Laboratories keep samples in 96-well deep plates with round wells and need a reusable sealing mat for them. It must close every well against evaporation, spills and carry-over while plates are stored, shaken and incubated. A technician fits and removes it by hand, without tools or a clamp, and must see at a glance which way round it goes. Some samples are drawn by needle through the closed mat, and the other wells must then stay shut. Nothing on the sample side may trap liquid. After use the mat is washed, autoclaved off the plate and used again.

The plate follows ANSI/SLAS 1 and 4. Its rims are level, and its corner at well H1 is cut.

| Item | Target or limit |
|---|---|
| Yearly volume | 100,000 |
| Wells | 12 × 8 at 9 mm pitch; A1 is 14.38 and 11.24 mm from the plate's edges |
| Well bore | 7.0 ± 0.1 mm, mouth edge rounded 0.3 mm |
| Outline | inside the 127.76 × 85.48 mm footprint, clear of grippers and nests |
| Height above the rims | at most 2 mm |
| Mass | at most 25 g |
| Filling | 0.2 ml of each well left empty; the mat stays clear of the sample at rest |
| Placing | finds the wells when laid up to 1.5 mm off |
| Fitting force | at most 50 N at any one push |
| Removal force | at most 15 N |
| Sealed plate | −40 to 40 °C, filled and closed at 20 °C |
| Needle | 1.5 mm diameter, within 0.5 mm of the well's axis, at most 5 N |
| Cleaning | water, detergent, 70% ethanol, dilute bleach; 121 °C for 20 minutes |

The designer's answer:

## What the wells ask for

A 7.0 mm bore has an area of 38.5 mm². Leaving 0.2 ml empty puts the sample about 5.2 mm below the rim, or 5.1 mm in the largest bore. Whatever enters the well must stop short of that.

The small air space is the hard part. Anything pushed in after the well has closed compresses the air, and that air then pushes the closure out. Warming to 40 °C adds to it. With no clamp allowed, each closure has to hold itself.

Hand force is the other limit. Ninety-six tight closures can't be pushed in or pulled out together, so the mat must go on and come off a few wells at a time.

## Closing 96 wells without a clamp

| Option | Result |
|---|---|
| Flat rubber sheet on the rims | Warming alone raises the pressure by about 12 kPa: 0.012 × 38.5 × 96 = 44 N of lift, plus the force to squeeze the sheet on every rim. It needs a clamp. |
| Adhesive film | Thin and light, but can't be washed and used again. |
| 96 loose caps | Each seals well, but they must be fitted, removed and kept in order one by one. |
| One flexible sheet with a plug for each well | Holds by friction, goes on in patches and peels off column by column. Chosen. |

The sheet, or web, is 1.5 mm thick, inside the 2 mm height limit. It bends easily and stretches to take up small pitch errors. It lands on the rims, which sets the plugs' depth.

## Keeping trapped air from lifting the plugs

A plain cylinder 3 mm long would close the well almost at the mouth. It would sweep 3 × 38.5 = 115 mm³ out of 200 mm³, leaving 85 mm³ at about 1.4 bar over atmosphere. That is roughly 5 N of lift on each plug.

The plug therefore seals on one rounded bead close under the web, with a 20° cone below it. Air escapes past the cone for about the first 1.75 mm of the 3 mm stroke. The last 1.25 mm sweeps 1.25 × 38.5 = 48 mm³, and about 99 mm³ of air remains. The rise is 48/99 = 0.48 bar, or 1.8 N. When the web springs back 0.2 mm, this falls to about 0.37 bar, 1.4 N. A dry bead at nominal fit should hold about 2.8 N, an estimate still to be tested.

The bead's crest is 0.85 mm below the web, so it bears on the straight bore below the rounded mouth. Its diameter is 7.4 ± 0.15 mm. In a 7.0 ± 0.1 mm bore the interference runs from 7.25 − 7.1 = 0.15 mm to 7.55 − 6.9 = 0.65 mm. Cooling by 60 K shrinks the bead by 7.4 × 0.00027 × 60 = 0.12 mm, so the loosest fit still touches at −40 °C.

## Solid, cupped or pocketed plugs

| Plug | Result |
|---|---|
| Solid | Rubber hardly compresses, so the bead has nowhere to go. A needle meets 4.5 mm of rubber. The filled pockets add 67 mm³ × 96 × 1.13 g/cm³ = 7 g, for 27 g in all. |
| Hollow, open to the sample | Well pressure spreads the wall, but the cup holds sample and is hard to wash. |
| Hollow, open at the top | The wall can give inward and the wetted end stays closed and convex. Chosen. |

The pocket tapers from about 5.1 mm below its rounded mouth to 4.9 mm at the foot. The wall is about 1.0 mm thick at the neck and 1.2 mm at the bead. The floor is 0.8 mm thick at the middle and dished, so that pressure from below pushes the wall outward and helps the bead.

The plug's end is a 2 mm radius round a 3.1 mm flat. In the smallest bore that gives (6.9 − 3.1)/2 = 1.9 mm of lead-in on each side. The tip stops 3 mm down, 2 mm clear of the sample.

## Letting a needle through

Two V scores cross on the pocket floor, each 3.5 mm long, and leave a 0.3 mm skin at the crossing. They become shallower towards their ends and run out before the pocket wall, so the tear starts at the middle. A 1.5 mm needle that is 0.5 mm off centre still covers the crossing. The scores are blind, so an unused well stays shut.

## Getting it off again

Pulling all 96 plugs straight out would take 96 × 2.8 = 270 N. Peeled from a corner, about four resist at a time: 4 × 2.8 = 11 N.

Two tabs, 13.5 mm wide at the tip and 5 mm long, stand at the corners of the column 12 end, so either hand can start. At 15 N a tab carries 15/(13.5 × 1.5) = 0.74 MPa. If the 5.1 mm strip between the long edge and the nearest pocket mouth took the whole pull, it would see 15/(5.1 × 1.5) = 2.0 MPa. Silicone of this hardness breaks at around 8 MPa. Nicks matter more than the average stress, so the tab roots have 1 mm radii and each plug's neck flares 0.25 mm into the web.

The outline is 122 × 80 mm with the tabs, which leaves 2.9 and 2.7 mm to the plate's edges. A 5.5 mm cut corner at H1 shows the way round. It guides the eye but doesn't block a wrong placing.

## One moulding, one material

| Piece | Material | Process |
|---|---|---|
| Mat, 1 off | Platinum-cured silicone, 50 Shore A, translucent white | Compression moulding |

Silicone stays flexible at −40 °C, bears 121 °C and resists the cleaning liquids. Many thermoplastic elastomers soften too much in an autoclave to keep a bead's size.

At 100,000 a year a heated compression tool is worth having. Liquid injection would also work and suits larger numbers, but needs a more complex tool and a gate. Milling or casting single mats is too slow.

The tool parts at the web's top edge, so flash can't cross a bead. The upper plate carries 96 pocket pins with 3° of draft, which also form the scores. The lower plate forms the web and plugs. Each bead is an undercut of 0.2 mm a side from the neck, small and round enough to strip from the cavity. Shrinkage needs care: an error of 1% changes the 99 mm span of the outer plugs by 1 mm.

There are no bought parts and nothing is assembled. The mat is moulded, stripped, trimmed, post-cured, washed, inspected and packed flat. The user matches the cut corner, lays the mat on, and presses it down from place to place until the web lies flat.

## Check against the brief

| Target | Verdict |
|---|---|
| 100,000 a year | Not shown: compression moulding suits the number, but cycle time and cavities have to be worked out; output to be tested |
| Well grid | Met: 12 × 8 at 9 mm |
| Bore fit | Met: 0.15 to 0.65 mm interference |
| Outline | Met: 122 × 80 mm |
| Height above rims | Missed at the loosest fit when warm, by estimate: 1.5 mm when pressed down, about 1.7 mm after spring-back and an estimated 1.9 mm at the loosest fit; plugs that creep up when warm, or are pushed up as a full well freezes, can pass 2 mm |
| Mass | Met: 17.8 cm³ × 1.13 g/cm³ = 20 g |
| Clear of the sample | Met: 2 mm |
| Placing 1.5 mm off | Met: 1.9 mm of lead-in |
| Fitting, 50 N | To be tested. Estimated 25 N for four plugs under a thumb, and 25 × 0.65/0.40 = 41 N at the tightest fit. A roller over a whole column of eight would take about 50 N at nominal fit, and more in tight or very dry, grippy wells, so the instructions must rule it out. |
| Removal, 15 N | Missed at the tightest fit, by estimate: 11 × 0.65/0.40 = 18 N. A thinner web must bring the plugs that resist at a time from four to three: 18 × 3/4 = 13.5 N. Its thickness has to be found by peeling trials, and it will tear more easily. Estimated peak 11 N at nominal fit, more in very dry, grippy wells; to be tested |
| Sealed, −40 to 40 °C | Missed by estimate, at the loosest fit or with a wet mouth when warm, and at any fit when a full plate freezes; see below |
| Evaporation, spills and carry-over | Not shown. Silicone lets water vapour through, most easily at the 0.3 mm skins: the loss must be worked out for a storage time and limit still to be asked of the buyer, then weighed. Leaks between wells on a shaker are to be tested. |
| Needle, 5 N | To be tested; estimated 2.4 N |
| Way round visible | Met: cut corner at H1 |
| No liquid trap | Met until a floor is pierced: closed, convex plug ends |
| Cleaning and autoclave | Material suits; repeated cycles to be tested |

The weak spot is friction as the only hold. At 40 °C a full well reaches about 51 kPa, or 2.0 N. A nominal dry plug should hold 73 kPa, but the loosest fit only about 27 kPa and a wet mouth about 36 kPa. Such plugs can creep up and open. Leaving 0.5 ml empty cuts the pressure from seating to 48/400 = 0.12 bar. Warming brings that to about 25 kPa, which a wet plug should still hold, but not one that is loose as well. For a dry plug at the loosest fit, 25 against an estimated 27 kPa is too close to call. A plate with such plugs, like any warm, full plate, needs a weight or clamp.

A tighter bead would raise both hand forces, so the air trapped in seating must be let out instead, and the hold tested. Then warming lifts a plug with only 12 kPa, against 27 × 36/73 = 13 kPa of hold at the loosest fit when wet. That margin is too thin for estimates, so the bead's ±0.15 mm must be narrowed too. Freezing is harder: in a 1.2 ml well, 1 ml of water grows by about 0.08 ml as ice and takes most of the 0.1 ml of air left, which can push out a plug at any fit. Air must therefore get out during freezing too, and full plates must be frozen to −40 °C to see whether the plugs stay down.

A pierced floor also closes only in part, so its well is no longer sealed when the mat is used again, and strong solvents swell the mat. The floor must close behind the needle, still within 5 N, and be tested for this after washing.

The mat modelled below has none of these yet, nor the thinner web. All four change the tool and hold up release.

design.py (build123d, millimetres) builds the pieces and their assembly, and ends with product, the parts list, where each made piece names the folder of its shop programs. Its other words: bodies: what moves as one, the first standing still; order: each copy with the way it comes from, and how far; show: about six seconds of the product at work; limbs: a latch, tab or flap that bends as part of its piece; yearly: how many are made in a year; spec: the ratings, loads, sizes and flows of such a product.

FILE: design.py
"""Silicone sealing mat for 96-well deep plates with round wells: one compression moulding."""
from math import radians, tan

from build123d import *


# Well grid, ANSI/SLAS 4 (wells 96)
PITCH, COLUMNS, ROWS = 9, 12, 8

# Web; it stays inside the 127.76 x 85.48 footprint of ANSI/SLAS 1
LENGTH, WIDTH, WEB = 122, 80, 1.5
KEY = 5.5  # cut corner, matched to the plate's
TAB_LENGTH, TAB_WIDTH, TAB_SLANT = 5, 13.5, 25
CORNER_R, TAB_ROOT_R = 2, 1

# Plugs for round wells of 7.0 bore. Air escapes round the cone until the last 1.3 mm of the stroke:
# the air over 1 ml in a 1.2 ml well then pushes back with 1.4 N, and the bead's friction holds 2.8 N
PLUG_LENGTH = 3  # seating stroke; the web then lands on the well rims
NECK_D = 7
ROOT = 0.25
BEAD_D, BEAD_R, BEAD_DEPTH = 7.4, 0.5, 0.85  # sealing ring close under the web, +-0.15 on the diameter
BACK_ANGLE, LEAD_ANGLE = 30, 20  # its upper flank, and the cone under it
NOSE_R = 2  # the rounded end, 2 mm of lead-in a side, finds the well's mouth and sheds its drop

# Pockets and their pierceable floors
POCKET_D, POCKET_WALL_DEPTH, MOUTH_BLEND, FLOOR_R = 5.2, 2.8, 0.8, 0.5
POCKET_DRAFT = 3  # on the core pins
FLOOR = 0.8  # at the middle; dished, so that pressure in the well spreads the bead
SCORE_R, SCORE_ANGLE = 2.1, 60  # cross of two V scores, 3.5 long; they lead the tear and run out clear of the wall
SKIN = 0.3  # under the cross: the well stays shut until a needle or tip parts it into four flaps

HEIGHT = PLUG_LENGTH + WEB
BEAD_Z = PLUG_LENGTH - BEAD_DEPTH
TAB_ROOT_X = LENGTH / 2 - TAB_LENGTH
TAB_TIP_Y = WIDTH / 2 - TAB_WIDTH
TAB_ROOT_Y = TAB_TIP_Y - TAB_LENGTH * tan(radians(TAB_SLANT))
CELL_R = PITCH / 2 - 0.5  # the ring of web that belongs to one plug


def plug():
    """One well's closure, from its tip to the top of the web: a beaded thimble with a scored floor."""
    r, draft, root = POCKET_D / 2, tan(radians(POCKET_DRAFT)), (NECK_D / 2, PLUG_LENGTH)
    corner = (r - POCKET_WALL_DEPTH * draft, HEIGHT - POCKET_WALL_DEPTH)
    flank = FLOOR * tan(radians(SCORE_ANGLE / 2))
    with BuildPart() as part:
        with BuildSketch(Plane.XZ) as section:
            with BuildLine():
                bead = CenterArc((BEAD_D / 2 - BEAD_R, BEAD_Z), BEAD_R, BACK_ANGLE, -BACK_ANGLE - LEAD_ANGLE)
                cone = PolarLine(bead @ 1, (bead @ 1).Y, direction=bead % 1, length_mode=LengthMode.VERTICAL)
                Polyline(cone @ 1, (0, 0), (0, FLOOR))
                TangentArc((0, FLOOR), corner, tangent=(1, 0))
                mouth = Bezier((r - MOUTH_BLEND * draft, HEIGHT - MOUTH_BLEND), (r, HEIGHT), (r + MOUTH_BLEND, HEIGHT))
                Line(corner, mouth @ 0)
                back = PolarLine(bead @ 0, (bead @ 0).X - NECK_D / 2, direction=-(bead % 0),
                                 length_mode=LengthMode.HORIZONTAL)
                Polyline(mouth @ 1, (CELL_R, HEIGHT), (CELL_R, PLUG_LENGTH), root, back @ 1)
            make_face()
            fillet(section.vertices().sort_by_distance(cone @ 1)[0], NOSE_R)
            fillet(section.vertices().sort_by_distance(corner)[0], FLOOR_R)
            chamfer(section.vertices().sort_by_distance(root)[0], ROOT)
        revolve(axis=Axis.Z)
        for plane in (Plane.XZ, Plane.YZ):
            with BuildSketch(plane):
                Polygon((0, SKIN), (flank, SKIN + FLOOR), (-flank, SKIN + FLOOR), align=None)
            revolve(axis=Axis((0, 0, SKIN + SCORE_R), plane.x_dir), mode=Mode.SUBTRACT)
    return part.part


def outline():
    """The web's outline, with its cut corner and two peel tabs."""
    x, y = LENGTH / 2, WIDTH / 2
    with BuildSketch() as web:
        Polygon((-x, y), (-x, KEY - y), (KEY - x, -y), (x, -y), (x, -TAB_TIP_Y), (TAB_ROOT_X, -TAB_ROOT_Y),
                (TAB_ROOT_X, TAB_ROOT_Y), (x, TAB_TIP_Y), (x, y), align=None)
        roots = web.vertices().filter_by_position(Axis.X, TAB_ROOT_X, TAB_ROOT_X)
        fillet(web.vertices() - roots, CORNER_R)
        fillet(roots, TAB_ROOT_R)
    return web.sketch


def make_mat():
    web, closure = outline(), plug()
    with BuildPart() as mat:
        with BuildSketch(Plane.XY.offset(PLUG_LENGTH)):
            add(web)
            with GridLocations(PITCH, PITCH, COLUMNS, ROWS):
                Circle(CELL_R, mode=Mode.SUBTRACT)
        extrude(amount=WEB)
        with GridLocations(PITCH, PITCH, COLUMNS, ROWS):
            add(closure)
    return mat.part


if __name__ == "__main__":
    assembly = Compound(children=[
        Location((0, 0, 0)) * make_mat(),  # Mat-1
    ])

WEB_Z = HEIGHT - WEB / 2
LAST_X = (COLUMNS - 1) * PITCH / 2  # the column of plugs next to the tabs
FOLD_X, FOLD = LAST_X - PITCH / 2, 60  # the web bends behind that column as peeling begins
TAB_GRIP = [LENGTH / 2 - TAB_LENGTH / 2, (TAB_WIDTH - WIDTH) / 2, WEB_Z]
PLATE = "96-well deep plate, round wells"
# Peeling: about four plugs resist at a time, and the force drops as each column lets go
PEEL = [[LENGTH / 2 - LAST_X + column * PITCH + past, newtons]
        for column in range(COLUMNS) for past, newtons in ((0, 11), (PITCH / 3, 5))]

product = {
    "name": "Silicone sealing mat for 96-well deep plates",
    "yearly": 100000,
    # Platinum-cured silicone, 50 Shore A
    "pieces": {"Mat": {"folder": "mat", "material": "silicone", "finish": "translucent white silicone"}},
    "bodies": {"mat": ["Mat-1"]},
    "limbs": [{"name": "tab end", "of": "Mat-1", "box": [[FOLD_X, -WIDTH, -WEB], [LENGTH, WIDTH, HEIGHT + WEB]],
               "at": [FOLD_X, 0, WEB_Z], "axis": [0, -1, 0], "range": [0, FOLD]}],
    "order": [{"put": ["Mat-1"]}],
    "show": [{"move": {"tab end": FOLD / 4}, "seconds": 1.5}, {"move": {"tab end": FOLD}, "seconds": 2},
             {"move": {"tab end": 0}, "seconds": 2.5}],
    "spec": {
        "size": [LENGTH, WIDTH, HEIGHT], "grams": 20,
        "mates": [["Mat-1", "wells 96"], ["Mat-1", "pitch 9"]],
        "wetted": ["Mat-1"], "meets": ["water", "ethanol", "bleach", "autoclave"], "range_c": [-40, 121],
        # The mat is autoclaved off the plate; a sealed plate that gets warmer than this needs a clamp on the mat
        "sealed_c": [-40, 40], "left_empty_ml": 0.2,
        "loads": [{"on": "Mat-1", "newtons": 15, "way": [0, 0, 1], "at": TAB_GRIP}],  # peeling
        "acts": [
            # Picked up from the bench and carried to the plate, which is sold apart
            {"act": "lift", "mate": PLATE, "from": 0, "to": 150, "grip": "Mat-1", "at": TAB_GRIP,
             "by": ["weight"], "curve": [[0, 0], [20, 0.05], [LENGTH, 0.2], [150, 0.2]], "source": "worked"},
            # A thumb seats the four plugs under it, and goes on from place to place
            {"act": "press four plugs in", "mate": PLATE, "from": 0, "to": PLUG_LENGTH, "grip": "Mat-1",
             "at": [-FOLD_X, 0, HEIGHT], "by": ["four beads squeezed in their wells", "back pressure"],
             "curve": [[0, 0], [1.7, 0.2], [2.1, 8], [2.5, 17], [2.7, 13], [2.9, 14], [PLUG_LENGTH, 25]],
             "source": "worked"},
            {"act": "pierce a floor", "mate": "sampler needle", "from": 0, "to": 5, "grip": "Mat-1",
             "at": [PITCH / 2, PITCH / 2, SKIN], "by": ["parting of the skin along the scores", "flaps on the needle"],
             "curve": [[0, 0], [1, 1], [1.8, 2.4], [2.1, 0.7], [5, 0.7]], "source": "worked"},
            # The corner plug leaves first, then its neighbours
            {"act": "start the peel at a tab", "joint": "tab end", "from": 0, "to": FOLD, "grip": "Mat-1",
             "at": TAB_GRIP, "hold": PLATE, "by": ["bending of the web", "beads leaving their wells", "suction"],
             "curve": [[0, 0], [15, 3], [20, 1.5], [35, 6], [40, 3], [55, 11], [FOLD, 5]], "source": "worked"},
            {"act": "seal peel", "mate": PLATE, "from": 0, "to": LENGTH, "grip": "Mat-1", "at": TAB_GRIP,
             "by": ["beads leaving their wells", "suction"],
             "curve": [[0, 0], *PEEL, [LENGTH, 0.2]], "source": "worked"},
        ],
    },
}
